**Hand-over note: adjustable floor lamp**

I visited a furnisher of hotel reading rooms. They want one floor lamp to stand beside a low lounge chair or a high-backed one, with its light set to suit the guest. They expect to take 10,000 a year.

What they need:
- Stepless height adjustment of at least 400 mm. The top of the lamp must reach 1,500 mm or more.
- Guests adjust it by hand, without tools and with no more than 1 N m of twist. The head must not drop when let go.
- Once set, the head holds against a 50 N push straight down at its centre, as when a bulb is changed.
- It stands between chair and wall, so the base must fit a floor space of 230 x 280 mm. The shade may be 520 mm wide at most.
- It must not tip on an 8 degree slope, in any direction and at any height.
- Housekeeping carries it about: 7 kg at most.
- At the lowest setting it still lights a circle 1 m across, 600 mm above the floor.
- One E26 type A bulb, up to 100 W at 120 V, with the shade's wall at least 100 mm from the glass.
- Earthed NEMA 5-15 plug, reaching an outlet 1.5 m from the base.
- Their spare shades drop over a 1/4-27 stud, and must fit.
- Dark bronze metal and an ivory shade. Rooms are dry, but floors are damp-mopped: scratches in the visible metal must not rust, and adjusting must not wear the finish.
- UL 153 applies.

Factory cost should stay under $60, packed.

We have the usual lighting shop: machining, presswork, tube and wire work, joining, finishing and shade making. Regular suppliers do castings, spinnings, mouldings, glass, wood, stone and electrical parts.

## Design

**What the chair-side asks for**

Three demands pull against each other: a tall lamp, a small base and a 7 kg limit. The head (rod, socket and shade) should come to about 12 N. With the 50 N push, the height lock must hold 62 N. The same lock must let the head slide by hand without dropping it.

**Where 400 mm of travel can go**

The obvious layout is a telescopic post. Its cord then has to take up 400 mm inside, as a loop. With a 6.4 mm cord and a 40 mm inside bend, the post would be over 50 mm wide. Feeding the cord in and out at the base instead would drag it over an edge at every adjustment.

I put the sliding member outside the post. A fixed post carries a short arm, the arm ends in an upright sleeve, and a rod slides through the sleeve with the whole head on top. The cord runs up the rod and moves with it, so nothing changes length inside.

The rod stands 150 mm in front of the post. That leaves 128 mm between the post and the sleeve's rim for a hand.

**Standing up on 203 x 254 mm**

The post stands 68 mm behind the base's centre, so the rod is only 82 mm in front of it and hangs over the base. With the head raised, I estimate the centre of mass at 410 mm above the floor. The felt pads lie 93 mm to either side of the middle, so the lamp tips sideways at arctan(93/410) = 12.8 degrees.

The ballast decides this, and cost decides its material. A solid brass base would look right, but brass costs several times as much per kilogram as grey iron. So an iron casting does the work under a drawn brass cover 0.91 mm thick. Filled solid, the casting would weigh over 10 kg. Hollowed from below to 6 mm walls it is 442 cm³ x 7.2 g/cm³ = 3.2 kg, and the lamp comes to about 6 kg.

**A post that does not nod**

The dark bronze parts are brass under a tinted lacquer, because scratched steel would rust beside a damp mop. Post and arm are the same 17.46 mm square tube with a 1.5 mm wall, mitred and silver-soldered. The 62 N at 150 mm gives 9.3 N m. On a section modulus of 470 mm³ that is 20 MPa, and the post's top leans 1.0 degree. A 12.7 mm tube with the same wall would lean 2.8 degrees, and could not hold an M10 thread in its foot.

A square brass plug is soldered into the post's foot. One M10 bolt from below draws post, cover and casting together. At 8 N m it pulls about 8/(0.2 x 0.010) = 4,000 N. The joint starts to open only at 4,000 N x 470 mm³/95 mm² = 20 N m, well above 9.3. The plug's end sits in a square pocket in the casting, which keeps the arm in line with the base.

**A lock that leaves no marks**

A thumbscrew is cheapest, but it presses on one spot and would soon cut through the lacquer. I grip the rod all round with a slit nylon bush that has a 30 degree cone at each end. One cone lies in the sleeve, the other in a loose brass ring. A nut, which is also the sleeve's upper rim, presses on the ring through a wave spring.

- **Home:** the spring is squeezed from 6.2 to 3.4 mm, and 2.8 mm x 50 N/mm = 140 N. With friction of 0.2, each cone presses the rod with 140/tan(30° + 11.3°) = 159 N, which gives 64 N of grip. A downward load also tightens the lower cone, which raises this to about 82 N. At a friction of 0.15 it is 65 N, only 3 N above the 62, and the spring's tolerance can use that up.
- **Eased two turns:** 0.8 mm x 50 = 40 N remains on the spring, and about 24 N of drag against 12 N of weight. The head stays where it is let go.

A nut bearing straight on the bush would lose its grip as the nylon creeps. With the spring, 0.02 mm lost from the bush's wall costs under 4 N of the 140. The 30 degree cones are steeper than the friction angle (17 degrees at 0.3), so the wedge lets go.

A second nylon bush guides the rod 67 mm lower down. The rod touches only nylon as it slides: the nut and the sleeve's bore are 12 mm, the rod 11.1 mm.

**The two ends of the travel**

A turned tip on the rod's foot meets the guide bush on the way up. A turned neck under the socket meets the nut on the way down. Between them lie 552 mm of plain rod. Less 102 mm for the sleeve and the eased nut, that leaves 450 mm of travel.

**Cord in the open**

Hiding the cord in base, post and arm would need a slot along the rod for the whole travel, with wires sliding past its edges. I let the cord hang from the rod's foot instead. It enters through a nylon grommet, runs up the 7.3 mm bore and is held by the socket's cord grip. The earth core ends on the socket's cap, which is screwed to the rod. Post and base hold no wiring.

**How wide the shade must be**

With the head right down, the bulb's centre is 1,062 mm above the floor and 186 mm above the shade's lower edge. The inside radius there is 230 mm, so the lit circle at 600 mm has a radius of 462 x 230/186 = 571 mm, or 1.14 m across. A 400 mm shade would give 0.97 m and miss the target. I choose 470 mm, 310 mm high, which also covers socket and harp.

The shade is cotton and linen bonded to ivory-white PET film, on two steel wire rings. Three wire spokes carry it on a washer, which sits on the harp's 1/4-27 stud under a brass finial.

**Ten thousand a year**

- **Casting:** sand cast, with 2 degrees of draft, 3 mm fillets and 2.5 mm of stock on top and rim. Its ledge is 8 mm thick, to feed the corners.
- **Cover:** drawn in steps, with inside edge radii of about twice the sheet.
- **Sleeve, nut, cone ring, tip, neck and finial:** turned from free-cutting brass.
- **Post, arm and rod:** stock tube, with no tooling of their own.
- **Bushes:** moulded in PA6.
- **Bought:** harp and saddle, socket, cord with plug, grommet, wave spring, bulb and fasteners. Trade parts are cheaper than our own, and the socket comes certified.

**Putting it together**

1. Solder plug, post, arm and sleeve in a jig, then finish the frame.
2. Snap in the guide bush. Bolt frame, cover and casting together from below, and stick on the pads.
3. Drop in friction bush, cone ring and spring, and start the nut. Pass the rod down through them, then fit tip and grommet from below and screw the nut home.
4. Fit neck and saddle, push the cord up, wire and close the socket, and test it electrically.
5. Build the shade separately. Harp, bulb, shade and finial go on last.

**Check against the brief**

- Travel: met, 450 mm against 400. Top: met, 1,654 mm raised (1,204 mm lowered) against 1,500.
- Twist on the nut: about 140 N x 4 mm = 0.56 N m; to be tested.
- Head stays when let go: missed once the nut is past two and a third turns. At two turns, 24 N of drag against 12 N; to be tested.
- 50 N push: about 70 N spare after the head's weight, 53 N at low friction; to be tested. The 53 N is too close to 50, so a stronger spring has to be worked out, within the 1 N m of twist.
- Base: met, 203 x 254 mm in 230 x 280. Shade: met, 471 mm over its bindings against 520.
- Slope: 12.8 degrees by estimate; to be tested.
- Mass: met, about 6 kg against 7.
- Lit circle: 1.14 m by geometry, with shadows from socket, arm and post; to be tested.
- Bulb: met for fit and rating, E26 socket for 660 W, with 200 mm from glass to shade against 100. The heat of a 100 W bulb on cord and shade: to be tested.
- Outlet: met, but only for one up to about 0.35 m above the floor. With the head raised, 1.4 m of the 3.5 m cord goes up to the socket. Of the 2.1 m left, 1.7 m runs along the floor from under the rod. Many outlets sit at 0.4 m or more, so the cord must be longer; by how much depends on the loop at the post's foot.
- Plug: met, NEMA 5-15P, with its earth core on the socket's cap.
- Spare shades: met, 1/4-27 stud.
- Colours: met on frame, rod, finial and shade. Missed inside the shade, where harp, saddle and socket are brass-coloured, and the spokes and their washer white: they must become dark bronze, unless the buyer agrees to them.
- Rust: met on the dark bronze parts, which are brass. Missed inside the shade: spokes, harp and saddle are coated or plated steel, and show from above. The buyer must say whether they may stay, out of the mop's reach; if not, they and the spokes' washer become stainless steel. Wear of the finish: to be tested.
- UL 153: to be tested. Cost: not costed; the sum, packing included, is due before release.

The weak spots are the price of this layout, and three of them can't stay. The cord is in plain sight, and a sideways pull on it at the rod's foot tips the lamp at about 59 N x 93/801 = 7 N when raised, so it must lie slack. The rod can turn without a stop and wind the cord up. The nut doesn't prevent that: even when it is home, 64 N x 5.6 mm = 0.36 N m turns the rod. Past about two and a third turns of the nut the drag no longer carries the head, and the rod must be held.

**A snagged cord and a falling head**

- **Nut:** a stop in the sleeve must end its travel at two turns. Its form has to be worked out, as the nut must still go in past it at assembly.
- **Rod:** missed. It must be kept from turning far enough to wind up the cord. The stop has to be worked out: it must take a hand's twist on the shade, say 20 N x 0.235 m = 4.7 N m, without scraping the lacquer, and the grip has to be tested with that change made.
- **Cord:** a clamp at the post's foot must take the pull. Its fixing and the length of the loop above it have to be worked out, and the loop has to be tested for snagging.

The model that follows has none of this yet, nor the stronger spring and the longer cord, and all five hold up its release. The metal inside the shade waits for the buyer's answer.

design.py (build123d, millimetres) builds the pieces and their assembly, and ends with product, the parts list, where each made piece names the folder of its shop programs. Its other words: bodies: what moves as one, the first standing still; joins: how the copies of a body hold; joints: a tree, each at 0 in the pose drawn; after: joints that move first; holds_by: the pair that keeps a setting, or hand, or load; flexible: thin and springy; stops: copies that meet at the end of a range; springs: their two ends; cables: drawn only; order: each copy with the way it comes from, and how far; show: about six seconds of the product at work; comes_out: pulls right out; yearly: how many are made in a year; spec: the ratings, loads, sizes and flows of such a product.

FILE: design.py
"""Floor lamp: a rod with a drum shade slides through a clamping sleeve on the arm of a square post."""
from math import cos, radians, sin, tan

from build123d import *


# Straight lamp threads, 27 to the inch: 1/8 IP for both ends of the rod, 1/4-27 for the finial
PIPE_D, PIPE_CORE, STUD_D, LAMP_PITCH = 10.3, 9.1, 6.35, 0.94
EDGE = 0.4

# Base
BASE_W, BASE_L, BASE_H = 203, 254, 36
STEP_H, STEP_IN, SKIRT_Z = 25, 12, 1.5
COVER_T, COVER_CORNER, COVER_EDGE = 0.91, 5, 2.8  # drawing radii
FELT_D, FELT_T, FELT_IN = 9.5, 2, 8.5  # a pad under each corner
WEIGHT_IN, WEIGHT_WALL, WEIGHT_DRAFT, WEIGHT_R, STOCK = 3, 6, 2, 3, 2.5
HOLLOW_CORNER = 10  # leaves a land for the felt at each corner
LEDGE_Z, LEDGE_T = STEP_H - WEIGHT_IN, 8  # thicker than the walls, to feed the corners as they freeze
WEIGHT_Z, WEIGHT_TOP = FELT_T, BASE_H - COVER_T
BOSS_D, BOSS_Z, SEAT_D, SEAT_Z = 36, 26, 24, 28  # seat of the washer, open from below
BOLT_D, BOLT_PITCH, BOLT_L, BOLT_HOLE, BOLT_AF, BOLT_HEAD = 10, 1.5, 30, 11, 16, 6.4  # M10
WASHER_D, WASHER_HOLE, WASHER_T, WAVE_T = 20, 10.5, 2, 0.5

# Frame: 11/16 in square tube
TUBE, TUBE_WALL, TUBE_R = 17.462, 1.5, 1
POST_Y, ARM_Z, REACH = 68, 866, 150
ROD_Y = POST_Y - REACH
PLUG_W, PLUG_L, PLUG_KEY = 14.287, 25, 3  # 9/16 in bar; its end keys through the cover into the weight
KEY_HOLE, KEY_DEPTH, KEY_RELIEF, KEY_RELIEF_AT = 14.5, 3, 4.763, 5.6

# Sleeve and clamp, measured from the arm's centre line
SLEEVE_D, SLEEVE_L, RIM_D, RIM_H = 23.8, 100, 27, 5
RIM_Z = SLEEVE_L / 2 - RIM_H
SLEEVE_BORE, NOTCH_Y, NOTCH_H = 12, 8, 17.7  # the notch is the arm's seat
CLAMP_D, CLAMP_PITCH, CLAMP_DEPTH = 20, 1, 12  # M20 x 1, eight turns engaged
CLAMP_SHANK, CLAMP_MOUTH, CLAMP_RELIEF, RELIEF_W = 10, 15, 18.6, 2
SPRING_D, SPRING_BORE, SPRING_FREE, SPRING_H, SPRING_RATE = 18, 14, 6.2, 3.4, 50  # N/mm: 140 N with the nut home
EASED = 2  # turns of the nut that leave 40 N on the spring, for sliding the rod
THRUST_D, THRUST_H = 18.8, 5.5  # the cone ring
THRUST_Z = RIM_Z - CLAMP_SHANK - SPRING_H - THRUST_H
CONE = 30  # half angle of the clamp's cones, steep enough to let go
BUSH_D, BUSH_END, BUSH_L, BUSH_SLIT, BUSH_GRIP, LEAD_IN = 14.2, 12.6, 12.7, 1.5, 0.1, 0.3
GUIDE_SEAT, GUIDE_D, GUIDE_L, GUIDE_PLAY, GUIDE_SLIT = 14, 13.9, 10, 0.3, 3
BEAD_D, BEAD_W, GROOVE_D, GROOVE_W = 14.8, 2.8, 15, 3

# Rod: 7/16 in tube; the tip stops it on the way up, the neck on the way down
ROD_D, ROD_WALL, ROD_Z = 11.112, 1.9, 623
ROD_THREAD, TIP_THREAD, ROD_RELIEF = 24.5, 9, 9.1
TIP_D, TIP_H, TIP_EDGE = 12.5, 14, 0.2  # stands 0.7 proud of the rod
TIP_Z = ROD_Z + TIP_THREAD - TIP_H
GROMMET_D, GROMMET_BORE, GROMMET_H, GROMMET_L = 11.5, 7, 1.5, 4.8
NECK_H, NECK_FOOT, NECK_TOP, NECK_BAND = 14, 14, 20, 3
SADDLE_Z = 1198
ROD_SHOULDER = SADDLE_Z - NECK_H - ROD_Z
ROD_L = ROD_SHOULDER + ROD_THREAD
RAISE = ARM_Z - SLEEVE_L / 2 - TIP_Z - TIP_H
LOWER = SADDLE_Z - NECK_H - ARM_Z - SLEEVE_L / 2 - EASED * CLAMP_PITCH

# Harp: the trade's detachable 9 in harp with a 1/8 IP saddle, measured from the saddle's underside
SADDLE_T, SADDLE_L, SADDLE_W, SADDLE_HOLE = 1.9, 32, 20, 10.5
HARP_H, HARP_WIRE, HARP_X, HARP_FLARE, FLARE_R, CROWN_R = 230, 4, 54, (76, 116), 20, 45
EAR_X, EAR_H, EAR_ROOT, EAR_R, EAR_TIP, EAR_TAPER, CHANNEL = 24, 42, (11, 4.2), 8, 4.9, 20, 4.1
FOOT_Z, TOE_W, TOE_H, TOE_OUT, HARP_PLAY = 14, 2.4, 4, 2, 0.2  # each toe stands 2 out of its ear
LOCK_WALL, LOCK_SKIRT, LOCK_L = 0.6, 14, 21
STUD_L, STUD_HEAD, STUD_HEAD_H, STUD_CLIP, CROWN_DOWN = 10, 12.5, 3, 6.5, 5.5
EAR_D, LEG_X = CHANNEL + 2 * SADDLE_T, EAR_X + (CHANNEL - HARP_WIRE) / 2
HARP_SIDE = [(LEG_X, FOOT_Z), (LEG_X, HARP_FLARE[0]), (HARP_X, HARP_FLARE[1]), (HARP_X, HARP_H - CROWN_DOWN)]
HARP_PATH = HARP_SIDE + [(-x, z) for x, z in reversed(HARP_SIDE)]
HARP_RADII = [FLARE_R, FLARE_R, CROWN_R, CROWN_R, FLARE_R, FLARE_R]

# Socket and bulb: E26, A19
E26_D, E26_PITCH = 26, 3.63
SOCKET_D, SOCKET_H, SOCKET_HUB, TERMINAL_Z, CONTACT_Z = 32, 70, 9, 22, 48
TERMINAL_AT, EARTH_D, EARTH_PITCH, EARTH_L, EARTH_HEAD, EARTH_HEAD_H, TOOTHED_T = 9, 4, 0.7, 6, 8, 2.2, 0.5
KNOB_Z, SPINDLE_D, SPINDLE_IN = 33, 4, 8
BULB_D, BULB_L = 60, 110
SOCKET_Z = SADDLE_Z + SADDLE_T

# Shade
SHADE_D, SHADE_H, SHADE_Z = 470, 310, 1142
FABRIC_T, LINER_T, RING_WIRE, HEM_LEG = 0.4, 0.4, 4, 4
HEM_R = (RING_WIRE + LINER_T + FABRIC_T) / 2
RING_R = SHADE_D / 2 - FABRIC_T - LINER_T - RING_WIRE / 2
RING_IN = HEM_R + FABRIC_T
PANEL_Z, PANEL_H = SHADE_Z + RING_IN, SHADE_H - 2 * RING_IN
HUB_D, HUB_T, HUB_HOLE = 32, 2.28, 6.6
SPOKES, SPOKE_WIRE, SPOKE_START, SPOKE_R = 3, 4, 7, 7.5
HUB_Z = SADDLE_Z + HARP_H
SPOKE_Z = HUB_Z + HUB_T + SPOKE_WIRE / 2
SPOKE_PATH = [(SPOKE_START, 0), (RING_R, 0), (RING_R, PANEL_Z + PANEL_H - RING_WIRE / 2 - SPOKE_Z)]
FINIAL_H, BALL_D = 40, 18
STEM_D, FINIAL_DRILL, FINIAL_HOLE, FINIAL_THREAD = 9.5, 5.4, 14, 11

# Cord: SVT 3 x 18 AWG, jacketed up to the grip in the socket's cap; it hangs free from the rod's foot and moves with it
CORD_D, CORE_D, CORE_AT = 6.4, 2, 1.2
MAINS_X, MAINS_Y, MAINS_H = 55, 150, 21

UP = (Align.CENTER, Align.CENTER, Align.MIN)
DOWN = (Align.CENTER, Align.CENTER, Align.MAX)
OUTWARD = (Align.MIN, Align.CENTER, Align.MIN)


def cone_length(large, small, angle=CONE):
    return (large - small) / 2 / tan(radians(angle))


BUSH_Z = THRUST_Z + cone_length(CLAMP_MOUTH, BUSH_END) - BUSH_L / 2
CONE_LOW = BUSH_Z - BUSH_L / 2 - cone_length(BUSH_END, SLEEVE_BORE)
CONE_HIGH = CONE_LOW + cone_length(CLAMP_MOUTH, SLEEVE_BORE)


def stepped_block(inset, bottom):
    """The base's two steps, drawn in by inset on the sides and top."""
    with BuildPart() as block:
        for step, top in ((0, STEP_H), (STEP_IN, BASE_H)):
            with BuildSketch(Plane.XY.offset(bottom)):
                RectangleRounded(BASE_W - 2 * (step + inset), BASE_L - 2 * (step + inset), COVER_CORNER - inset)
            extrude(amount=top - inset - bottom)
        ledge, top = block.faces().filter_by(Plane.XY).sort_by(Axis.Z)[-2:]
        fillet(top.edges() + ledge.outer_wire().edges(), COVER_EDGE - inset)
        ledge = block.faces().filter_by(Plane.XY).sort_by(Axis.Z)[-2]
        fillet(ledge.inner_wires()[0].edges(), COVER_EDGE - COVER_T + inset)
    return block.part


def make_cover():
    with BuildPart() as cover:
        add(stepped_block(0, SKIRT_Z))
        add(stepped_block(COVER_T, SKIRT_Z), mode=Mode.SUBTRACT)
        with BuildSketch(Plane.XY.offset(BASE_H)):
            with Locations((0, POST_Y)):
                Rectangle(KEY_HOLE, KEY_HOLE)
        extrude(amount=-COVER_T, mode=Mode.SUBTRACT)
    return cover.part


def drafted_block(wall, height, ledge_z=LEDGE_Z, corner=2 * WEIGHT_R):
    """The weight's two drafted steps, drawn in by wall: its outside, or its hollow."""
    with BuildPart() as block:
        for step, top in ((0, ledge_z), (STEP_IN, height)):
            inset = WEIGHT_IN + step + wall
            with BuildSketch(Plane.XY.offset(WEIGHT_Z - STOCK)):
                RectangleRounded(BASE_W - 2 * inset, BASE_L - 2 * inset, corner)
            extrude(amount=top - WEIGHT_Z + STOCK, taper=WEIGHT_DRAFT)
        ledge, top = block.faces().filter_by(Plane.XY).sort_by(Axis.Z)[-2:]
        fillet(ledge.edges() + top.edges(), WEIGHT_R)
    return block.part


def weight_casting():
    """With stock on the top and the rim."""
    ceiling = WEIGHT_TOP - WEIGHT_WALL
    with BuildPart() as casting:
        add(drafted_block(0, WEIGHT_TOP + STOCK))
        add(drafted_block(WEIGHT_WALL, ceiling, LEDGE_Z - LEDGE_T, HOLLOW_CORNER), mode=Mode.SUBTRACT)
        with Locations((0, POST_Y, BOSS_Z)):
            Cone(BOSS_D / 2, BOSS_D / 2 + WEIGHT_R, ceiling - BOSS_Z, align=UP)
        ceiling_face = casting.faces().filter_by(Plane.XY).sort_by(Axis.Z)[-2]
        fillet(ceiling_face.inner_wires()[0].edges(), WEIGHT_R)
    return casting.part


def make_weight():
    with BuildPart() as weight:
        add(weight_casting())
        split(bisect_by=Plane.XY.offset(WEIGHT_Z))
        split(bisect_by=Plane.XY.offset(WEIGHT_TOP), keep=Keep.BOTTOM)
        with Locations(Location((0, POST_Y, WEIGHT_Z), (180, 0, 0))):
            CounterBoreHole(BOLT_HOLE / 2, SEAT_D / 2, SEAT_Z - WEIGHT_Z)
        # Square pocket for the post plug, with relieved corners
        with BuildSketch(Plane.XY.offset(WEIGHT_TOP)):
            with Locations((0, POST_Y)):
                Rectangle(KEY_HOLE, KEY_HOLE)
                with GridLocations(2 * KEY_RELIEF_AT, 2 * KEY_RELIEF_AT, 2, 2):
                    Circle(KEY_RELIEF / 2)
        extrude(amount=-KEY_DEPTH, mode=Mode.SUBTRACT)
    return weight.part


def make_felt():
    with BuildPart() as felt:
        Cylinder(FELT_D / 2, FELT_T, align=UP)
    return felt.part


def mitred_tube(length):
    """Square tube up from z = 0, mitred at length on its centre line, the long side toward +y."""
    with BuildPart() as tube:
        with BuildSketch():
            RectangleRounded(TUBE, TUBE, TUBE_R)
            Rectangle(TUBE - 2 * TUBE_WALL, TUBE - 2 * TUBE_WALL, mode=Mode.SUBTRACT)
        extrude(amount=length + TUBE)
        split(bisect_by=Plane((0, 0, length), z_dir=(0, -1, 1)), keep=Keep.BOTTOM)
    return tube.part


def make_post():
    return mitred_tube(ARM_Z - BASE_H)


def make_arm():
    return mitred_tube(REACH - NOTCH_Y)


def make_post_plug():
    with BuildPart() as plug:
        Box(PLUG_W, PLUG_W, PLUG_L, align=UP)
        Hole(BOLT_D / 2)
    return plug.part


def make_sleeve():
    with BuildPart() as sleeve:
        with Locations((0, 0, -SLEEVE_L / 2)):
            Cylinder(RIM_D / 2, RIM_H, align=UP)
            chamfer(sleeve.edges().filter_by(GeomType.CIRCLE), EDGE)
            Cylinder(SLEEVE_D / 2, SLEEVE_L / 2 + RIM_Z, align=UP)
        chamfer(sleeve.edges().sort_by(Axis.Z)[-1], EDGE)
        # Bore: seat of the guide bush with its groove, clearance, cone and thread
        core = (CLAMP_D - CLAMP_PITCH) / 2
        with BuildSketch(Plane.XZ):
            Polygon((0, -SLEEVE_L / 2), (GUIDE_SEAT / 2, -SLEEVE_L / 2), (GUIDE_SEAT / 2, GUIDE_L - SLEEVE_L / 2),
                    (SLEEVE_BORE / 2, GUIDE_L - SLEEVE_L / 2), (SLEEVE_BORE / 2, CONE_LOW), (CLAMP_MOUTH / 2, CONE_HIGH),
                    (core, CONE_HIGH), (core, RIM_Z), (0, RIM_Z), align=None)
        revolve(axis=Axis.Z, mode=Mode.SUBTRACT)
        with Locations((0, 0, (GUIDE_L - SLEEVE_L) / 2)):
            Cylinder(GROOVE_D / 2, GROOVE_W, mode=Mode.SUBTRACT)
        with Locations((0, 0, RIM_Z)):
            Cylinder(CLAMP_D / 2, CLAMP_DEPTH, align=DOWN, mode=Mode.SUBTRACT)
        # Notch for the arm
        with BuildSketch(Plane.XZ.offset(-NOTCH_Y)):
            Rectangle(SLEEVE_D, NOTCH_H)
        extrude(amount=-SLEEVE_D, mode=Mode.SUBTRACT)
    return sleeve.part


def make_clamp_nut():
    """The sleeve's upper rim. Home, the spring holds the rod with 80 N; eased, it still drags with 24 N, against 12 N of weight."""
    with BuildPart() as nut:
        Cylinder(RIM_D / 2, RIM_H, align=UP)  # finely knurled
        chamfer(nut.edges().filter_by(GeomType.CIRCLE), EDGE)
        Cylinder(CLAMP_RELIEF / 2, RELIEF_W, align=DOWN)
        with Locations((0, 0, -CLAMP_SHANK)):
            Cylinder(CLAMP_D / 2, CLAMP_SHANK - RELIEF_W, align=UP)
        chamfer(nut.edges().sort_by(Axis.Z)[0], CLAMP_PITCH * 0.7)
        Hole(SLEEVE_BORE / 2)
    return nut.part


def make_cone_ring():
    """Slides in the sleeve, and passes the spring's thrust on to the friction bush."""
    with BuildPart() as ring:
        Cylinder(THRUST_D / 2, THRUST_H, align=UP)
        chamfer(ring.edges().filter_by(GeomType.CIRCLE), EDGE)
        Cone(CLAMP_MOUTH / 2, SLEEVE_BORE / 2, cone_length(CLAMP_MOUTH, SLEEVE_BORE), align=UP, mode=Mode.SUBTRACT)
        Hole(SLEEVE_BORE / 2)
    return ring.part


def make_friction_bush():
    """A slit ring with a cone at each end; the spring wedges it between cone ring and sleeve, which close it on the rod."""
    bore, land = (ROD_D - BUSH_GRIP) / 2, BUSH_L / 2 - cone_length(BUSH_D, BUSH_END)
    with BuildPart() as bush:
        with BuildSketch(Plane.XZ) as section:
            Polygon((bore, -BUSH_L / 2), (BUSH_END / 2, -BUSH_L / 2), (BUSH_D / 2, -land), (BUSH_D / 2, land),
                    (BUSH_END / 2, BUSH_L / 2), (bore, BUSH_L / 2), align=None)
            chamfer(section.vertices().group_by(Axis.X)[0], LEAD_IN)
        revolve(axis=Axis.Z)
        with Locations((0, BUSH_D / 2)):
            Box(BUSH_SLIT, BUSH_D, BUSH_L, mode=Mode.SUBTRACT)
    return bush.part


def make_guide_bush():
    """A slit ring whose bead snaps into the sleeve's groove; the rod then keeps it from closing."""
    bore, r = (ROD_D + GUIDE_PLAY) / 2, GUIDE_D / 2
    with BuildPart() as bush:
        with BuildSketch(Plane.XZ):
            Polygon((bore, 0), (r, 0), (r, (GUIDE_L - BEAD_W) / 2), (BEAD_D / 2, GUIDE_L / 2), (r, (GUIDE_L + BEAD_W) / 2),
                    (r, GUIDE_L), (bore + LEAD_IN, GUIDE_L), (bore, GUIDE_L - 2 * LEAD_IN), align=None)
        revolve(axis=Axis.Z)
        with Locations((0, BEAD_D / 2)):
            Box(GUIDE_SLIT, BEAD_D, GUIDE_L, align=UP, mode=Mode.SUBTRACT)
    return bush.part


def make_rod():
    with BuildPart() as rod:
        Cylinder(ROD_RELIEF / 2, ROD_L, align=UP)
        Cylinder(PIPE_D / 2, TIP_THREAD - RELIEF_W, align=UP)
        with Locations((0, 0, TIP_THREAD)):
            Cylinder(ROD_D / 2, ROD_SHOULDER - TIP_THREAD, align=UP)
        with Locations((0, 0, ROD_L)):
            Cylinder(PIPE_D / 2, ROD_THREAD - RELIEF_W, align=DOWN)
        ends = rod.edges().sort_by(Axis.Z)
        chamfer([ends[0], ends[-1]], LAMP_PITCH * 0.6)
        Hole(ROD_D / 2 - ROD_WALL)
    return rod.part


def make_rod_tip():
    """Tapped through: the rod goes in above, the cord's grommet below."""
    with BuildPart() as tip:
        Cylinder(TIP_D / 2, TIP_H, align=UP)
        chamfer(tip.edges().filter_by(GeomType.CIRCLE), TIP_EDGE)
        Hole(PIPE_D / 2)
    return tip.part


def make_neck():
    with BuildPart() as neck:
        with BuildSketch(Plane.XZ):
            Polygon((0, 0), (NECK_FOOT / 2, 0), (NECK_FOOT / 2, NECK_BAND), (NECK_TOP / 2, NECK_H - NECK_BAND),
                    (NECK_TOP / 2, NECK_H), (0, NECK_H), align=None)
        revolve(axis=Axis.Z)
        chamfer(neck.edges().filter_by(GeomType.CIRCLE).sort_by(Axis.Z)[::3], EDGE)
        Hole(PIPE_D / 2)
    return neck.part


def centre_line(corners, radii):
    with BuildLine(Plane.XZ) as path:
        FilletPolyline(*corners, radius=radii)
    return path.wire()


def bent_wire(corners, radii, d):
    path = centre_line(corners, radii)
    with BuildPart() as wire:
        with BuildSketch(Plane(path @ 0, z_dir=path % 0)):
            Circle(d / 2)
        sweep(path=path)
    return wire.part


def make_spider_washer():
    return washer(HUB_D, HUB_HOLE, HUB_T)


def make_spoke():
    return bent_wire(SPOKE_PATH, SPOKE_R, SPOKE_WIRE)


def make_shade_ring():
    with BuildPart() as ring:
        Torus(RING_R, RING_WIRE / 2)  # a butt-welded hoop, drawn endless
    return ring.part


def drum(outside, thickness):
    with BuildPart() as wall:
        Cylinder(outside / 2, PANEL_H, align=UP)  # the glued lap seam at the back is drawn as a butt
        Hole(outside / 2 - thickness)
    return wall.part


def make_shade_liner():
    return drum(SHADE_D - 2 * FABRIC_T, LINER_T)


def make_shade_fabric():
    return drum(SHADE_D, FABRIC_T)


def make_shade_binding():
    # Bias tape of the shade's cloth, folded over ring and panel edge in place of a tucked margin
    with BuildPart() as binding:
        with BuildSketch(Plane.XZ):
            with Locations((SHADE_D / 2 - HEM_R, -HEM_LEG)):
                SlotCenterToCenter(2 * HEM_LEG, 2 * RING_IN, rotation=90)
                SlotCenterToCenter(2 * HEM_LEG, 2 * HEM_R, rotation=90, mode=Mode.SUBTRACT)
        revolve(axis=Axis.Z)
        split(bisect_by=Plane.XY.offset(-HEM_LEG))
    return binding.part


def make_finial():
    with BuildPart() as finial:
        Cylinder(STEM_D / 2, FINIAL_H - BALL_D / 2, align=UP)
        chamfer(finial.edges().sort_by(Axis.Z)[0], EDGE)
        with Locations((0, 0, FINIAL_H - BALL_D / 2)):
            Sphere(BALL_D / 2)
        Cylinder(FINIAL_DRILL / 2, FINIAL_HOLE, align=UP, mode=Mode.SUBTRACT)
        with Locations((0, 0, FINIAL_HOLE)):
            Cone(FINIAL_DRILL / 2, 0, FINIAL_DRILL / 2 / tan(radians(59)), align=UP, mode=Mode.SUBTRACT)
        Cylinder(STUD_D / 2, FINIAL_THREAD, align=UP, mode=Mode.SUBTRACT)
    return finial.part


# Bought parts

def washer(outside, hole, thickness):
    with BuildPart() as ring:
        Cylinder(outside / 2, thickness, align=UP)
        Hole(hole / 2)
    return ring.part


def make_washer():
    return washer(WASHER_D, WASHER_HOLE, WASHER_T)


def make_spring_washer():
    return washer(WASHER_D, WASHER_HOLE, WAVE_T)


def make_base_bolt():
    with BuildPart() as bolt:
        with BuildSketch():
            RegularPolygon(BOLT_AF / 2, 6, major_radius=False)
        extrude(amount=BOLT_HEAD)
        Cylinder(BOLT_D / 2, BOLT_L, align=DOWN)
    return bolt.part


def make_clamp_spring():
    return washer(SPRING_D, SPRING_BORE, SPRING_H)  # drawn as a plain ring of its fitted height


def make_grommet():
    with BuildPart() as grommet:
        Cylinder(GROMMET_D / 2, GROMMET_H, align=DOWN)
        Cylinder(PIPE_D / 2, GROMMET_L, align=UP)
        Hole(GROMMET_BORE / 2)
        fillet(grommet.edges().group_by(Axis.Z)[0], 1)
    return grommet.part

def make_saddle():
    """Each ear is a channel, open toward the socket, that cradles a leg; its top tapers to lead the lock sleeve on."""
    corner, taper = (EAR_X, EAR_ROOT[1]), cone_length(EAR_D, EAR_TIP, EAR_TAPER)
    with BuildPart() as saddle:
        add(bent_wire([EAR_ROOT, corner, (EAR_X, EAR_H)], EAR_R, EAR_D))
        with Locations((EAR_X, 0, EAR_H)):
            Cone(EAR_D / 2, EAR_TIP / 2, taper, align=UP)
        with BuildSketch(Plane.XY.offset(EAR_H + taper)):
            with Locations((EAR_X, 0)):
                Circle(CHANNEL / 2)
                Rectangle(EAR_D / 2 + 1, CHANNEL, align=(Align.MAX, Align.CENTER))
        sweep(path=centre_line([(EAR_X, EAR_H + taper), corner, EAR_ROOT], EAR_R), mode=Mode.SUBTRACT)
        with Locations((EAR_X, 0, FOOT_Z)):
            Box(EAR_D, TOE_W + HARP_PLAY, TOE_H + HARP_PLAY, align=OUTWARD, mode=Mode.SUBTRACT)
        mirror(about=Plane.YZ)
        with BuildSketch():
            SlotOverall(SADDLE_L, SADDLE_W)
            Circle(SADDLE_HOLE / 2, mode=Mode.SUBTRACT)
        extrude(amount=SADDLE_T)
    return saddle.part

def make_harp():
    """Bent open at the crown, each leg stands 10 further out when free, and presses along its channel with 5 N.
    The swaged toes hook through the ears, and keep the lock sleeves on a loose harp."""
    with BuildPart() as harp:
        add(bent_wire(HARP_PATH, HARP_RADII, HARP_WIRE))
        with Locations((0, 0, FOOT_Z)), PolarLocations(EAR_X, 2):
            Box(EAR_D / 2 + TOE_OUT, TOE_W, TOE_H, align=OUTWARD)
    return harp.part


def make_lock_sleeve():
    """A thimble: its skirt fits the ear and its neck the wire, so the leg can't leave the channel."""
    skirt, neck = (EAR_D + HARP_PLAY) / 2, (HARP_WIRE + HARP_PLAY) / 2
    low, high = -cone_length(2 * skirt, EAR_D, EAR_TAPER), cone_length(EAR_D, 2 * neck, EAR_TAPER)
    inside = [(skirt, -LOCK_SKIRT), (skirt, low), (neck, high), (neck, LOCK_L - LOCK_SKIRT)]
    with BuildPart() as lock:
        with BuildSketch(Plane.XZ):
            Polygon(*[(r + LOCK_WALL, z) for r, z in inside], *reversed(inside), align=None)
        revolve(axis=Axis.Z)
    return lock.part


def make_harp_stud():
    """Its clip is closed round the harp's crown and spot welded."""
    with BuildPart() as stud:
        Cylinder(STUD_HEAD / 2, STUD_HEAD_H, align=DOWN)
        Cylinder(STUD_D / 2, STUD_L, align=UP)
        with BuildSketch(Plane.YZ):
            with Locations((0, -CROWN_DOWN)):
                Circle(STUD_CLIP / 2)
                Circle(HARP_WIRE / 2, mode=Mode.SUBTRACT)
        extrude(amount=STUD_HEAD / 2 - 1, both=True)
    return stud.part


def make_mains_plug():
    """NEMA 5-15P, lying on its side: blades 12.7 apart, the earth pin 11.9 beside them."""
    with BuildPart() as plug:
        with BuildSketch():
            Polygon((0, -5), (12, -13), (30, -13), (30, 13), (12, 13), (0, 5), align=None)
        extrude(amount=MAINS_H)
        fillet(plug.edges(), 2)
        with BuildSketch(Plane.YZ.offset(30)):
            with Locations((-5.5, MAINS_H / 2)), GridLocations(0, 12.7, 1, 2):
                Rectangle(6.35, 1.5)
        extrude(amount=16)
        with BuildSketch(Plane.YZ.offset(30)):
            with Locations((-5.5 + 11.9, MAINS_H / 2)):
                Circle(4.75 / 2)
        extrude(amount=21)
    return plug.part


def make_socket():
    r = SOCKET_D / 2
    with BuildPart() as socket:
        with BuildSketch(Plane.XZ):
            Polygon((PIPE_D / 2, 0), (7, 0), (7, 7), (r + 0.5, 14), (r + 0.5, TERMINAL_Z), (r, TERMINAL_Z),
                    (r, CONTACT_Z), (r - 1, CONTACT_Z + 2), (r - 1, SOCKET_H), (E26_D / 2, SOCKET_H),
                    (E26_D / 2, CONTACT_Z), (0, CONTACT_Z), (0, TERMINAL_Z), (r - 1, TERMINAL_Z), (r - 1, 15),
                    (7, SOCKET_HUB), (PIPE_D / 2, SOCKET_HUB), align=None)
        revolve(axis=Axis.Z)
        with BuildSketch(Plane.XZ.offset(r - SPINDLE_IN)):
            with Locations((0, KNOB_Z)):
                Circle(SPINDLE_D / 2 + 0.05)
        extrude(amount=r, mode=Mode.SUBTRACT)
        with Locations((TERMINAL_AT, 0, TERMINAL_Z)):
            Cylinder(EARTH_D / 2, EARTH_L + 1, align=UP, mode=Mode.SUBTRACT)
    return socket.part


def make_earth_screw():
    """The socket's own earth terminal, which is bonded to its cap."""
    with BuildPart() as screw:
        Cylinder(EARTH_HEAD / 2, EARTH_HEAD_H, align=DOWN)
        Cylinder(EARTH_D / 2, EARTH_L, align=UP)
    return screw.part


def make_toothed_washer():
    return washer(EARTH_HEAD, EARTH_D + 0.3, TOOTHED_T)  # drawn flat and without its teeth


def make_switch_knob():
    with BuildPart() as knob:
        Cylinder(SPINDLE_D / 2, SPINDLE_IN + 8, align=UP)
        with BuildSketch(Plane.XY.offset(SPINDLE_IN + 8)):
            Circle(5)
            with PolarLocations(5.3, 10):
                Circle(0.8, mode=Mode.SUBTRACT)
        extrude(amount=13)
    return knob.part


def make_bulb():
    r = BULB_D / 2
    with BuildPart() as bulb:
        with BuildSketch(Plane.XZ):
            with BuildLine():
                Polyline((0, BULB_L), (0, 0), (5, 0), (E26_D / 2, 6), (E26_D / 2, 27), (15, 38))
                globe = CenterArc((0, BULB_L - r), r, -25, 115)
                Line((15, 38), globe @ 0)
            make_face()
        revolve(axis=Axis.Z)
    return bulb.part


def on_post(z):
    return Location((0, POST_Y, z))


def on_rod(z, x=0, turn=0):
    return Location((x, ROD_Y, z), (0, 0, turn))


def cord(angle=0, r=0):
    """From the plug over the base and up the rod into the socket's cap, for the jacket or for a core at r from its middle."""
    u, v = r * cos(radians(angle)), r * sin(radians(angle))
    return [["frame", [MAINS_X, MAINS_Y + u, MAINS_H / 2 + v], [-1, 0, 0]],
            ["frame", [MAINS_X / 2 + u, BASE_L / 2 + v / 2, BASE_H + 2 * CORD_D + v], [0, -1, 1]],
            ["rod", [u, ROD_Y + v, TIP_Z - 4 * CORD_D], [0, 0, 1]],
            ["rod", [u, ROD_Y + v, SOCKET_Z + SOCKET_HUB], [0, 0, 1]]]


def core(angle, end=TERMINAL_Z):
    u, v = TERMINAL_AT * cos(radians(angle)), TERMINAL_AT * sin(radians(angle))
    return cord(angle, CORE_AT) + [["rod", [u, ROD_Y + v, SOCKET_Z + end], [0, 0, 1]]]


if __name__ == "__main__":
    felt, lock_sleeve, spoke = make_felt(), make_lock_sleeve(), make_spoke()
    ring, binding = make_shade_ring(), make_shade_binding()
    rims = [Location((0, ROD_Y, PANEL_Z), (180, 0, 0)), on_rod(PANEL_Z + PANEL_H)]
    assembly = Compound(children=[
        Location() * make_weight(),  # Weight-1
        Location() * make_cover(),  # Cover-1
        *[corner * felt for corner in GridLocations(BASE_W - 2 * FELT_IN, BASE_L - 2 * FELT_IN, 2, 2)],  # Felt
        on_post(BASE_H) * make_post(),  # Post-1
        on_post(BASE_H - PLUG_KEY) * make_post_plug(),  # Post plug-1
        Location((0, ROD_Y + NOTCH_Y, ARM_Z), (90, 180, 0)) * make_arm(),  # Arm-1
        on_rod(ARM_Z) * make_sleeve(),  # Sleeve-1
        on_post(SEAT_Z - WASHER_T) * make_washer(),  # Washer-1
        on_post(SEAT_Z - WASHER_T - WAVE_T) * make_spring_washer(),  # Spring washer-1
        Location((0, POST_Y, SEAT_Z - WASHER_T - WAVE_T), (180, 0, 0)) * make_base_bolt(),  # Base bolt-1
        Location((MAINS_X, MAINS_Y, 0)) * make_mains_plug(),  # Mains plug-1
        on_rod(ARM_Z - SLEEVE_L / 2) * make_guide_bush(),  # Guide bush-1
        on_rod(ARM_Z + BUSH_Z) * make_friction_bush(),  # Friction bush-1
        on_rod(ARM_Z + THRUST_Z) * make_cone_ring(),  # Cone ring-1
        on_rod(ARM_Z + THRUST_Z + THRUST_H) * make_clamp_spring(),  # Clamp spring-1
        on_rod(ARM_Z + RIM_Z) * make_clamp_nut(),  # Clamp nut-1
        on_rod(ROD_Z) * make_rod(),  # Rod-1
        on_rod(TIP_Z) * make_rod_tip(),  # Rod tip-1
        on_rod(TIP_Z) * make_grommet(),  # Grommet-1
        on_rod(SADDLE_Z - NECK_H) * make_neck(),  # Neck-1
        on_rod(SADDLE_Z) * make_saddle(),  # Saddle-1
        on_rod(SOCKET_Z) * make_socket(),  # Socket-1
        on_rod(SOCKET_Z + TERMINAL_Z - TOOTHED_T, TERMINAL_AT) * make_toothed_washer(),  # Toothed washer-1
        on_rod(SOCKET_Z + TERMINAL_Z - TOOTHED_T, TERMINAL_AT) * make_earth_screw(),  # Earth screw-1
        Location((0, ROD_Y - SOCKET_D / 2 + SPINDLE_IN, SOCKET_Z + KNOB_Z), (90, 0, 0)) * make_switch_knob(),  # Switch knob-1
        on_rod(SOCKET_Z + CONTACT_Z) * make_bulb(),  # Bulb-1
        on_rod(SADDLE_Z) * make_harp(),  # Harp-1
        *[on_rod(SADDLE_Z + EAR_H, x) * lock_sleeve for x in (-EAR_X, EAR_X)],  # Lock sleeve
        on_rod(HUB_Z) * make_harp_stud(),  # Harp stud-1
        on_rod(HUB_Z) * make_spider_washer(),  # Spider washer-1
        *[on_rod(SPOKE_Z, turn=90 + i * 360 / SPOKES) * spoke for i in range(SPOKES)],  # Spoke
        *[rim * ring for rim in rims],  # Shade ring
        *[rim * binding for rim in rims],  # Shade binding
        on_rod(PANEL_Z, turn=90) * make_shade_liner(),  # Shade liner-1
        on_rod(PANEL_Z, turn=60) * make_shade_fabric(),  # Shade fabric-1
        on_rod(HUB_Z + HUB_T) * make_finial(),  # Finial-1
    ])


def thread(male, d, pitch, start, end, x=0):
    return {"male": male, "d": d, "pitch": pitch, "from": [x, 0, start], "to": [x, 0, end]}


BRONZE = "#443b39 paint"
IVORY, CLOTH, CORD, EARTH = "#fbf1e8 plastic", "#fbf1e8 fabric", "white plastic", "green and yellow plastic"
WIRE = "structural steel S355"
SOCKET = "E26 turn-knob lamp holder with on/off switch, 250 V 660 W, 1/8 IP cap with set screw, cord grip and earth terminal"
HARP = "detachable 9 in harp of 4 mm brass-plated wire, with two captive lock sleeves and a 1/4-27 stud"
SPOKE_COPIES = [f"Spoke-{i + 1}" for i in range(SPOKES)]
FELT_COPIES = [f"Felt-{i + 1}" for i in range(4)]
ABOVE, BELOW, BEHIND = [0, 0, 1], [0, 0, -1], [0, 1, 0]

product = {
    "name": "Adjustable floor lamp",
    "yearly": 10000,
    "pieces": {
        "Weight": {"folder": "weight", "material": "cast iron", "finish": "black paint"},
        "Cover": {"folder": "cover", "material": "brass C260", "finish": BRONZE},
        "Felt": {"folder": "felt", "material": "felt", "finish": "black felt"},
        "Post": {"folder": "post", "material": "brass C260", "finish": BRONZE},
        "Post plug": {"folder": "post_plug", "material": "brass C360", "finish": "brass",
                      "threads": [thread(False, BOLT_D, BOLT_PITCH, 0, PLUG_L)]},
        "Arm": {"folder": "arm", "material": "brass C260", "finish": BRONZE},
        "Sleeve": {"folder": "sleeve", "material": "brass C360", "finish": BRONZE,
                   "threads": [thread(False, CLAMP_D, CLAMP_PITCH, RIM_Z, RIM_Z - CLAMP_DEPTH)]},
        "Guide bush": {"folder": "guide_bush", "material": "PA6", "finish": "black plastic", "flexible": True},
        "Friction bush": {"folder": "friction_bush", "material": "PA6", "finish": "white plastic", "flexible": True},
        "Cone ring": {"folder": "cone_ring", "material": "brass C360", "finish": "brass"},
        "Clamp nut": {"folder": "clamp_nut", "material": "brass C360", "finish": BRONZE,
                      "threads": [thread(True, CLAMP_D, CLAMP_PITCH, -CLAMP_SHANK, -RELIEF_W)]},
        "Rod": {"folder": "rod", "material": "brass C260", "finish": BRONZE,
                "threads": [thread(True, PIPE_D, LAMP_PITCH, ROD_L, ROD_SHOULDER + RELIEF_W),
                            thread(True, PIPE_D, LAMP_PITCH, 0, TIP_THREAD - RELIEF_W)]},
        "Rod tip": {"folder": "rod_tip", "material": "brass C360", "finish": BRONZE,
                    "threads": [thread(False, PIPE_D, LAMP_PITCH, 0, TIP_H)]},
        "Neck": {"folder": "neck", "material": "brass C360", "finish": BRONZE,
                 "threads": [thread(False, PIPE_D, LAMP_PITCH, 0, NECK_H)]},
        "Spider washer": {"folder": "spider_washer", "material": "steel DC01", "finish": "white paint"},
        "Spoke": {"folder": "spoke", "material": WIRE, "finish": "white paint"},
        "Shade ring": {"folder": "shade_ring", "material": WIRE, "finish": "white paint"},
        "Shade liner": {"folder": "shade_liner", "material": "PET", "finish": IVORY},
        "Shade fabric": {"folder": "shade_fabric", "material": "fabric", "finish": CLOTH},
        "Shade binding": {"folder": "shade_binding", "material": "fabric", "finish": CLOTH},
        "Finial": {"folder": "finial", "material": "brass C360", "finish": BRONZE,
                   "threads": [thread(False, STUD_D, LAMP_PITCH, 0, FINIAL_THREAD)]},
        "Base bolt": {"bought": "ISO4017 M10x30"},
        "Washer": {"bought": "ISO7089 M10"},
        "Spring washer": {"bought": "DIN137 M10"},
        "Clamp spring": {"bought": f"multi-turn wave spring {SPRING_D} x {SPRING_BORE}, free length {SPRING_FREE}, {SPRING_RATE} N/mm",
                         "material": "spring steel", "finish": "blackened steel", "grams": 1},
        "Saddle": {"bought": "harp saddle 1/8 IP with channel ears", "material": "steel DC01", "finish": "brass"},
        "Harp": {"bought": HARP, "material": WIRE, "finish": "brass", "flexible": True},
        "Lock sleeve": {"bought": HARP, "material": "brass C260", "finish": "brass"},
        "Harp stud": {"bought": HARP, "material": "cold-heading steel C10C", "finish": "brass",
                      "threads": [thread(True, STUD_D, LAMP_PITCH, STUD_L, 0)]},
        "Grommet": {"bought": "screw-in cord grommet 1/8 IP, bore 7", "material": "PA6", "finish": "black plastic",
                    "threads": [thread(True, PIPE_D, LAMP_PITCH, GROMMET_L, 0)]},
        "Mains plug": {"bought": "earthed mains plug NEMA 5-15P 125 V with a 3 A fuse, moulded on 3.5 m of SVT 3 x 18 AWG cord",
                       "material": "PVC", "finish": CORD, "grams": 30},
        "Socket": {"bought": SOCKET, "finish": "brass", "grams": 55,
                   "threads": [thread(False, PIPE_D, LAMP_PITCH, 0, SOCKET_HUB), thread(False, E26_D, E26_PITCH, CONTACT_Z, SOCKET_H),
                               thread(False, EARTH_D, EARTH_PITCH, TERMINAL_Z, TERMINAL_Z + EARTH_L + 1, TERMINAL_AT)]},
        "Earth screw": {"bought": SOCKET, "finish": "brass", "grams": 1, "threads": [thread(True, EARTH_D, EARTH_PITCH, EARTH_L, 0)]},
        "Toothed washer": {"bought": SOCKET, "material": "spring steel", "finish": "zinc steel"},
        "Switch knob": {"bought": SOCKET, "finish": "black plastic", "grams": 3},
        "Bulb": {"bought": "LED bulb A19 E26 120 V 15 W 1600 lm", "material": "glass", "finish": "white plastic", "grams": 45,
                 "threads": [thread(True, E26_D, E26_PITCH, 6, SOCKET_H - CONTACT_Z)]},
    },
    "bodies": {
        "frame": ["Weight-1", "Cover-1", "Post-1", "Arm-1", "Sleeve-1"],
        "nut": ["Clamp nut-1"],
        "rod": ["Rod-1", "Rod tip-1", "Grommet-1", "Neck-1", "Saddle-1", "Socket-1", "Earth screw-1", "Toothed washer-1",
                "Bulb-1", "Harp-1", "Lock sleeve-1", "Lock sleeve-2", "Harp stud-1", "Spider washer-1", *SPOKE_COPIES,
                "Shade ring-1", "Shade ring-2", "Shade liner-1", "Shade fabric-1", "Shade binding-1", "Shade binding-2", "Finial-1"],
        "knob": ["Switch knob-1"],
    },
    "joins": [
        ["Post plug-1", "Post-1", "solder"], ["Arm-1", "Post-1", "solder"], ["Arm-1", "Sleeve-1", "solder"],
        ["Guide bush-1", "Sleeve-1", "snap"],
        *[[copy, "Weight-1", "glue"] for copy in FELT_COPIES],
        ["Harp-1", "Saddle-1", "snap"],  # the lock sleeves lie on the ears by their own weight, and bar the toes from springing out
        # The rod tip is also thread-locked; only its thread is listed
        # Resistance welds
        *[[copy, other, "weld"] for copy in SPOKE_COPIES for other in ("Spider washer-1", "Shade ring-2")],
        ["Shade liner-1", "Shade ring-1", "glue"], ["Shade liner-1", "Shade ring-2", "glue"],
        ["Shade fabric-1", "Shade liner-1", "glue"],
        ["Shade binding-1", "Shade fabric-1", "glue"], ["Shade binding-2", "Shade fabric-1", "glue"],
    ],
    "joints": [
        {"name": "clamp", "type": "screw", "on": "frame", "moves": "nut", "at": [0, ROD_Y, ARM_Z + RIM_Z], "axis": ABOVE,
         "pitch": CLAMP_PITCH, "range": [0, 360 * CLAMP_SHANK / CLAMP_PITCH], "comes_out": True},  # off its thread, it stays on the rod
        {"name": "height", "type": "turn-slide", "on": "frame", "moves": "rod", "at": [0, ROD_Y, ARM_Z], "axis": ABOVE,
         "range": [-LOWER, RAISE], "after": {"clamp": 360 * EASED}, "holds_by": ["Friction bush-1", "Rod-1"]},
        {"name": "switch", "type": "hinge", "on": "rod", "moves": "knob", "at": [0, ROD_Y - SOCKET_D / 2, SOCKET_Z + KNOB_Z],
         "axis": BEHIND, "holds_by": ["Switch knob-1", "Socket-1"]},
    ],
    "stops": [{"joint": "clamp", "at": 0, "between": ["Clamp nut-1", "Sleeve-1"]},
              {"joint": "height.slide", "at": RAISE, "between": ["Rod tip-1", "Guide bush-1"]},
              {"joint": "height.slide", "at": -LOWER, "between": ["Neck-1", "Clamp nut-1"]}],
    "springs": [{"copy": "Clamp spring-1", "from": ["frame", [0, ROD_Y, ARM_Z + THRUST_Z + THRUST_H]],
                 "to": ["nut", [0, ROD_Y, ARM_Z + RIM_Z - CLAMP_SHANK]]}],
    "cables": [
        {"d": CORD_D, "finish": CORD, "through": cord()},  # the jacket
        {"d": CORE_D, "finish": "black plastic", "through": core(240)},  # live
        {"d": CORE_D, "finish": "white plastic", "through": core(120)},  # neutral
        {"d": CORE_D, "finish": EARTH, "through": core(0, TERMINAL_Z - TOOTHED_T)},  # earth, to the socket's cap and so to the rod
    ],
    "order": [
        {"put": ["Post-1"]},
        {"put": ["Post plug-1"], "from": BELOW, "travel": 30},
        {"put": ["Arm-1"], "from": ABOVE, "travel": 30},
        {"put": ["Sleeve-1"], "from": [0, -1, 0], "travel": 20},
        {"put": ["Guide bush-1"], "from": BELOW, "travel": 20},
        {"put": ["Cover-1"], "from": BELOW, "travel": 30},
        {"put": ["Weight-1"], "from": BELOW, "travel": 40},
        {"put": ["Washer-1"], "from": BELOW, "travel": 35},
        {"put": ["Spring washer-1"], "from": BELOW, "travel": 35},
        {"put": ["Base bolt-1"], "from": BELOW, "travel": 60},
        {"put": FELT_COPIES, "from": BELOW, "travel": 10},
        {"put": ["Friction bush-1"], "from": ABOVE, "travel": 35},
        {"put": ["Cone ring-1"], "from": ABOVE, "travel": 25},
        {"put": ["Clamp spring-1"], "from": ABOVE, "travel": 20},
        {"put": ["Clamp nut-1"], "from": ABOVE, "travel": 15},
        {"put": ["Rod-1"], "from": ABOVE, "travel": 310},
        {"put": ["Rod tip-1"], "from": BELOW, "travel": 15},
        {"put": ["Grommet-1"], "from": BELOW, "travel": 10},
        {"put": ["Neck-1"], "from": ABOVE, "travel": 30},
        {"put": ["Saddle-1"], "from": ABOVE, "travel": 15},
        {"put": ["Mains plug-1"], "from": BEHIND, "travel": 20},
        {"put": ["Socket-1", "Earth screw-1", "Toothed washer-1", "Switch knob-1"], "from": ABOVE, "travel": 50},
        {"put": ["Harp-1", "Harp stud-1", "Lock sleeve-1", "Lock sleeve-2"], "from": ABOVE, "travel": 70},
        {"put": ["Bulb-1"], "path": [[0, 0, 25], [0, -60, 0]]},
        {"group": "shade", "steps": [
            {"put": ["Spider washer-1"]},
            {"put": SPOKE_COPIES, "from": ABOVE, "travel": 30},
            {"put": ["Shade ring-2"], "from": ABOVE, "travel": 10},
            {"put": ["Shade liner-1"], "from": BELOW, "travel": 30},
            {"put": ["Shade ring-1"], "from": BELOW, "travel": 10},
            {"put": ["Shade fabric-1"], "from": BELOW, "travel": 310},
            {"put": ["Shade binding-1"], "from": BELOW, "travel": 10},
            {"put": ["Shade binding-2"], "from": ABOVE, "travel": 10}]},
        {"put": ["@shade"], "from": ABOVE, "travel": 310},
        {"put": ["Finial-1"], "from": ABOVE, "travel": 30},
    ],
    "show": [
        {"move": {"switch": 90}, "seconds": 0.5}, {"light": True, "seconds": 0.7},
        {"move": {"clamp": 360 * EASED}, "seconds": 0.8},
        {"move": {"height.slide": RAISE}, "seconds": 1.1}, {"move": {"height.slide": -LOWER}, "seconds": 1.7},
        {"move": {"height.slide": 0}, "seconds": 1}, {"move": {"clamp": 0}, "seconds": 0.8},
    ],
    "spec": {
        "size": [SHADE_D, SHADE_D, 1470], "grams": 6000, "volts": 120, "watts": 100, "ip": 20,  # 100 W is the bulb limit
        "loads": [{"on": "Rod-1", "newtons": 50, "way": BELOW}],
    },
}
